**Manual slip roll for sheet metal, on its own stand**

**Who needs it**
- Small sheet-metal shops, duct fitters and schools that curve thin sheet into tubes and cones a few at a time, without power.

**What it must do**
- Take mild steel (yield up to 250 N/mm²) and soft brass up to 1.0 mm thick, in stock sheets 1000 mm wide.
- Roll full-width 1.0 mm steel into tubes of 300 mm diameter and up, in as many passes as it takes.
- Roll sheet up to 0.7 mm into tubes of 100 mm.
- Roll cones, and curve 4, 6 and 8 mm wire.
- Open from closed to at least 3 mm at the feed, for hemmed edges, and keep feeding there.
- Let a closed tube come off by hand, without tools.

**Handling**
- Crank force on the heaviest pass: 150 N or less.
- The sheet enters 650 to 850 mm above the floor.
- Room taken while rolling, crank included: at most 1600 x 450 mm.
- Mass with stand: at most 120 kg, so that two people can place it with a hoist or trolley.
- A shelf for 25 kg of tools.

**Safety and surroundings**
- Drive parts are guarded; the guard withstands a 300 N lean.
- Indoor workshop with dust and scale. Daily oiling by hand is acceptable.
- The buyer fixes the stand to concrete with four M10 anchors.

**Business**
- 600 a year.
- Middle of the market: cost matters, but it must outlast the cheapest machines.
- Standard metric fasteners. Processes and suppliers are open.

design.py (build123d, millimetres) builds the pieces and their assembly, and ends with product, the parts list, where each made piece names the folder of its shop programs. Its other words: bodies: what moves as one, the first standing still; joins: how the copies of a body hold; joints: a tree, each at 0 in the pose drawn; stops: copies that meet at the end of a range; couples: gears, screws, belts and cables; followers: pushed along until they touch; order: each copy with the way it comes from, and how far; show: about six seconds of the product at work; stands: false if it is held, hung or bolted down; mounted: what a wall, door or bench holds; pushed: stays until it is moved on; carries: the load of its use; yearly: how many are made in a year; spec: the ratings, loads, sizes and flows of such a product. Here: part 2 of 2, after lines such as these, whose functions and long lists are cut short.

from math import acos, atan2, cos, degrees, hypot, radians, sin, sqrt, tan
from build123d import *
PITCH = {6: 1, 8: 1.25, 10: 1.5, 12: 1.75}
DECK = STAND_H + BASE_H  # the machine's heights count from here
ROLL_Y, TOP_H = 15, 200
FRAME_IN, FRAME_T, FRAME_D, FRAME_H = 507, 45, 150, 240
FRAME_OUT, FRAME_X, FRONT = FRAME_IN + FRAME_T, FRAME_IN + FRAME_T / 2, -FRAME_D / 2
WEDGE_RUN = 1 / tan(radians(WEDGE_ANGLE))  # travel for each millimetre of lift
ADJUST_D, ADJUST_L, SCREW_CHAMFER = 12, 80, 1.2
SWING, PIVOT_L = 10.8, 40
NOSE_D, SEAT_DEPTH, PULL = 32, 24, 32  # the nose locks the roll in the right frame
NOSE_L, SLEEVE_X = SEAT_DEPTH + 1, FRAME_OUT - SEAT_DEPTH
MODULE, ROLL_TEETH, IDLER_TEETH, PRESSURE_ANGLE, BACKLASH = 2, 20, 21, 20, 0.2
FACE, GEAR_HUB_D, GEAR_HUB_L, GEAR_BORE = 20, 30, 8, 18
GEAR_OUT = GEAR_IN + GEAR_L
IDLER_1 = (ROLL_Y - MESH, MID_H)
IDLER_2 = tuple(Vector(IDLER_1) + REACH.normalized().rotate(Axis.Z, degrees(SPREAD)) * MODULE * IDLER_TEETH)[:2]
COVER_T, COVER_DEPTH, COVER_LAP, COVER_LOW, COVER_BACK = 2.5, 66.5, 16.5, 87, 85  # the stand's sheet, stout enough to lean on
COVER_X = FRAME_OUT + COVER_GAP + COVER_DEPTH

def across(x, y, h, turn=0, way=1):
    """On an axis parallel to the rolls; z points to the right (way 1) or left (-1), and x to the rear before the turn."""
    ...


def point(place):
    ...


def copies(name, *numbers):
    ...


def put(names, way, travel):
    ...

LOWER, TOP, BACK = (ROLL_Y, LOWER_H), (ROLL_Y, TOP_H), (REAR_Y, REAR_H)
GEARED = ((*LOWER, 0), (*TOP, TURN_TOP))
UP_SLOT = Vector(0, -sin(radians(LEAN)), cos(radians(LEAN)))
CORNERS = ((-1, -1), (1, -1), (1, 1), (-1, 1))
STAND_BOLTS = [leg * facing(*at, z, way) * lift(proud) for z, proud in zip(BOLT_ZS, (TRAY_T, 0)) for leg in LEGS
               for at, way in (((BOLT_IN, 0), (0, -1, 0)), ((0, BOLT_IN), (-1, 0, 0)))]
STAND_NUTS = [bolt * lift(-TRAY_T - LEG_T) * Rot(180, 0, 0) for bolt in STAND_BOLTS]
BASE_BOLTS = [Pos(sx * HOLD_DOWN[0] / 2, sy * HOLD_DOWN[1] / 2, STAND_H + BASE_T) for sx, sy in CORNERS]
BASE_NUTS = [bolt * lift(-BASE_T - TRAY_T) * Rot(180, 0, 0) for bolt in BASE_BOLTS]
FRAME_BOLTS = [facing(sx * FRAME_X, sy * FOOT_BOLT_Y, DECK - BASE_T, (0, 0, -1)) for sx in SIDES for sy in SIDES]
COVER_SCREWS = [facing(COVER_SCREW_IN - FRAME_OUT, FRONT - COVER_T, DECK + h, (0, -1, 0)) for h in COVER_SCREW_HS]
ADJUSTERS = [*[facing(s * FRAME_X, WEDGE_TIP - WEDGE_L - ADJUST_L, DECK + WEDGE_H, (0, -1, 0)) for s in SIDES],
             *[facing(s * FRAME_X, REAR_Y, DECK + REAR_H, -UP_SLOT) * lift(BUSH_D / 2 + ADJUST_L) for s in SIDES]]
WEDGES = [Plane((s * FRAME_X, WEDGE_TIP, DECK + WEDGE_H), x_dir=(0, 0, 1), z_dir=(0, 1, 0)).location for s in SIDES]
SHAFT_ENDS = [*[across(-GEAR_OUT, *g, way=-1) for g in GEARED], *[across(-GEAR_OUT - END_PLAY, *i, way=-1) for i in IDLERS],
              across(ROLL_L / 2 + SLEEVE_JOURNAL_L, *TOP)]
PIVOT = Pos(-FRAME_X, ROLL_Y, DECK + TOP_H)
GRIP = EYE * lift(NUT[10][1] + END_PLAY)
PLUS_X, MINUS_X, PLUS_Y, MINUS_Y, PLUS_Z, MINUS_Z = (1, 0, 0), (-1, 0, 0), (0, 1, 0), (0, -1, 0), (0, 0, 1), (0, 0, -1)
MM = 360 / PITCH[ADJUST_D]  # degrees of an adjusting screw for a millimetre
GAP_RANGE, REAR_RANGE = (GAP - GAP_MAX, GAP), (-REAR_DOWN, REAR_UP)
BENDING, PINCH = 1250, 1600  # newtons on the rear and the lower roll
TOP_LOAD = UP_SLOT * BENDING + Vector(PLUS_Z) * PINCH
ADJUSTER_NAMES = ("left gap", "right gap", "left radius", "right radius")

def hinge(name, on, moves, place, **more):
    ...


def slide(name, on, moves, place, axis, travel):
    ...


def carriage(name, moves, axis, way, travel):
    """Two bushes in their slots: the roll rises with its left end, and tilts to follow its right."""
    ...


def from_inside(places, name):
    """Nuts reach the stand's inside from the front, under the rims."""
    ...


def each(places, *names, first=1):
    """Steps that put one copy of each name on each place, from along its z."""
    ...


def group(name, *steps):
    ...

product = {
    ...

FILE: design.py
    "joints": [
        # these ranges end where the bush lands in its slot; the screw itself turns on, 20 mm or more, and comes out
        *[{"name": name, "type": "screw", "on": "frame", "moves": f"{name} screw", "at": point(place), "axis": list(-place.z_axis.direction),
           "pitch": PITCH[ADJUST_D], "range": [mm * MM for mm in travel]}
          for name, place, travel in zip(ADJUSTER_NAMES, ADJUSTERS, [[mm * WEDGE_RUN for mm in GAP_RANGE]] * 2 + [REAR_RANGE] * 2)],
        *[slide(name, "frame", name, place, PLUS_Y, [mm * WEDGE_RUN for mm in GAP_RANGE]) for name, place in zip(("left wedge", "right wedge"), WEDGES)],
        carriage("pinch", "lower bushes", LOWER, Vector(PLUS_Z), GAP_RANGE),
        carriage("radius", "rear bushes", BACK, UP_SLOT, REAR_RANGE),
        hinge("crank", "lower bushes", "lower roll", across(0, *LOWER)),
        hinge("grip", "lower roll", "grip", GRIP),
        hinge("rear roll", "rear bushes", "rear roll", across(0, *BACK)),
        hinge("lower idler", "frame", "lower idler", across(FACE / 2 - GEAR_OUT, *IDLER_1)),
        hinge("upper idler", "frame", "upper idler", across(FACE / 2 - GEAR_OUT, *IDLER_2)),
        hinge("swing", "frame", "square sleeve", PIVOT, range=[-SWING, 0], after={"release.slide": PULL}),
        hinge("top roll", "square sleeve", "top roll", across(-FRAME_X, *TOP)),
        {"name": "release", "type": "turn-slide", "on": "top roll", "moves": "release sleeve", "at": point(across(SLEEVE_X, *TOP)),
         "axis": list(PLUS_X), "range": {"slide": [0, PULL]}},
    ],

    "stops": [
        {"joint": "release.slide", "at": 0, "between": ["Release sleeve-1", "Right frame-1"]},
        {"joint": "release.slide", "at": PULL, "between": ["Release sleeve-1", "End washer-5"]},
        {"joint": "swing", "at": -SWING, "between": ["Square sleeve-1", "Left frame-1"]},
        {"joint": "swing", "at": 0, "between": ["Sleeve journal-1", "Right frame-1"]},
    ],
    "couples": [
        {"follows": "upper idler", "drive": "lower idler", "ratio": -1, "between": ["Idler gear-2", "Idler gear-1"]},
        # this gear leaves the mesh while the top roll is swung out
        {"follows": "top roll", "drive": "upper idler", "ratio": -IDLER_TEETH / ROLL_TEETH, "between": ["Roll gear-2", "Idler gear-2"]},
    ],
    "followers": [
        # the lower roll's weight on the slope pushes each wedge back, not its own
        {"joint": "left wedge", "between": ["Wedge pin-1", "Adjusting screw-1"], "toward": -1},
        {"joint": "right wedge", "between": ["Wedge pin-2", "Adjusting screw-2"], "toward": -1},
        {"joint": "pinch.slide", "between": ["Support bush-1", "Wedge pin-1"], "toward": -1},
        {"joint": "pinch.turn", "between": ["Support bush-2", "Wedge pin-2"], "toward": -1},
        {"joint": "radius.slide", "between": ["Support bush-3", "Adjusting screw-3"], "toward": -1},
        {"joint": "radius.turn", "between": ["Support bush-4", "Adjusting screw-4"], "toward": -1},
        # a gear mesh of 20 : 21, which also turns the idler as the roll rises or drops
        {"joint": "lower idler", "between": ["Idler gear-1", "Roll gear-1"], "pushed": True},
    ],
    "order": [
        *[group(f"leg {n}", f"Leg-{n}", put(f"Foot-{n}", MINUS_Z, 10)) for n in range(1, 5)],
        # a knob isn't pushed on: it is moulded round its screw
        *[group(f"adjuster {n}", f"Adjusting screw-{n}", put(f"Star knob-{n}", ADJUSTERS[n - 1].z_axis.direction, 25)) for n in range(1, 5)],
        *[group(f"idler {n}", f"Idler gear-{n}", put(f"Idler bush-{n}", MINUS_X, 25)) for n in (1, 2)],
        group("lower", "Grooved roll-1", put("Gear journal-1", MINUS_X, 60), put("Crank journal-1", PLUS_X, 60)),
        group("rear", "Grooved roll-2", put("Rear journal-1", MINUS_X, 60), put("Rear journal-2", PLUS_X, 60)),
        group("top", "Plain roll-1", put("Gear journal-2", MINUS_X, 60), put("Sleeve journal-1", PLUS_X, 60)),
        group("right", "Right frame-1", put("Wedge pin-2", MINUS_Y, 100)),  # each wedge goes in while its slope shows in the empty slot
        group("cover", "Gear cover-1", put("Cover end-1", MINUS_X, 70)),
        group("handle", "Grip bolt-1", put("Grip-1", MINUS_X, 110), put("Grip nut-1", MINUS_X, 30)),
        group("machine", "Base-1",
              put("Label plate-1", PLUS_Z, 10),
              put("Left frame-1", PLUS_Z, 20),
              *each(FRAME_BOLTS[:2], "Washer M12", "Spring washer M12", "Frame bolt"),
              put(copies("Stub shaft", 1, 2), MINUS_X, 70),
              put(copies("Stub set screw", 1, 2), MINUS_Y, 50),  # with threadlocker
              put("Wedge pin-1", MINUS_Y, 100),
              put(copies("Support bush", 1, 3), PLUS_X, 50),
              put("Square sleeve-1", PLUS_X, 60),
              put("Lock nut-1", PLUS_Z, 20),  # it goes in on the screw, and is tightened once the sleeve swings freely
              put("Pivot screw-1", PLUS_Z, 45),
              *[put(name, PLUS_X, 100) for name in ("@lower", "@rear", "@top")],
              put(copies("Support bush", 2, 4), PLUS_X, 210),
              put("@right", PLUS_X, 210),  # set in line on the rolls before its bolts are tightened
              *each(FRAME_BOLTS[2:], "Washer M12", "Spring washer M12", "Frame bolt", first=3),
              put("Release sleeve-1", PLUS_X, 110),
              *[put(f"Key-{n}", across(0, *g).x_axis.direction, 4) for n, g in enumerate(GEARED, 1)],
              *[put(name, MINUS_X, 35) for name in ("Roll gear-1", "Roll gear-2", "@idler 1", "@idler 2")],
              *each(SHAFT_ENDS, "End washer", "Spring washer M8", "End screw"),
              put("@cover", MINUS_X, 90),
              *each(COVER_SCREWS, "Washer M6", "Spring washer M6", "Cover screw"),
              *[put(f"@adjuster {n}", place.z_axis.direction, 55) for n, place in enumerate(ADJUSTERS, 1)],
              put("Crank-1", PLUS_X, 50),
              put("Crank set screw-1", PLUS_Z, 15),  # with threadlocker
              put("@handle", PLUS_X, 25)),
        {"put": ["Shelf-1"]},
        *[put(f"@leg {n}", (*corner, 0), 80) for n, corner in enumerate(CORNERS, 1)],
        put("Stand top-1", PLUS_Z, 60),
        *each(STAND_BOLTS, "Stand bolt"),
        *from_inside(STAND_NUTS, "Flange nut M8"),
        put("@machine", PLUS_Z, 30),
        *each(BASE_BOLTS, "Base bolt"),
        *from_inside(BASE_NUTS, "Flange nut M10"),
    ],
    "stands": False,  # unanchored it tips at 9.5 degrees, or with about 116 N at the crank
    "mounted": copies("Foot", 1, 2, 3, 4),  # each by an M10 floor anchor
    "carries": [{"on": ["Shelf-1"], "newtons": 250}],
    "spec": {
        "size": [None, None, 842],
        "work": [{"drive": "crank", "by": "arm", "out": "top roll", "travel": 360, "newtons": 16000}],
        "loads": [  # the heaviest pass on 1000 x 1 mm steel, with the pinch that feeds it
            {"joint": "crank", "newton_metres": 26},  # 16 for the sheet, 10 for the oiled bearings and gears
            {"on": "Grooved roll-1", "newtons": PINCH, "way": list(MINUS_Z)},
            {"on": "Grooved roll-2", "newtons": BENDING, "way": list(-UP_SLOT)},
            {"on": "Plain roll-1", "newtons": round(TOP_LOAD.length), "way": list(TOP_LOAD.normalized())},
            {"on": "Gear cover-1", "newtons": 300, "way": list(MINUS_Z), "at": [COVER_DEPTH / 2 - COVER_X, ROLL_Y, DECK + FRAME_H]},  # a hand that leans on it
        ],
    },
    "show": [
        {"move": {"left radius": -25 * MM, "right radius": -25 * MM}, "seconds": 1},
        {"move": {"crank": -360, "grip": 360, "rear roll": -360}, "seconds": 1.5, "steady": True},
        {"move": {"left radius": 0, "right radius": 0}, "seconds": 1},
        {"move": {"crank": 0, "grip": 0, "rear roll": 0}, "seconds": 1.5, "steady": True},
        {"move": {"release.slide": PULL}, "seconds": 0.6},
        {"move": {"swing": -SWING}, "seconds": 1.2},
    ],
}
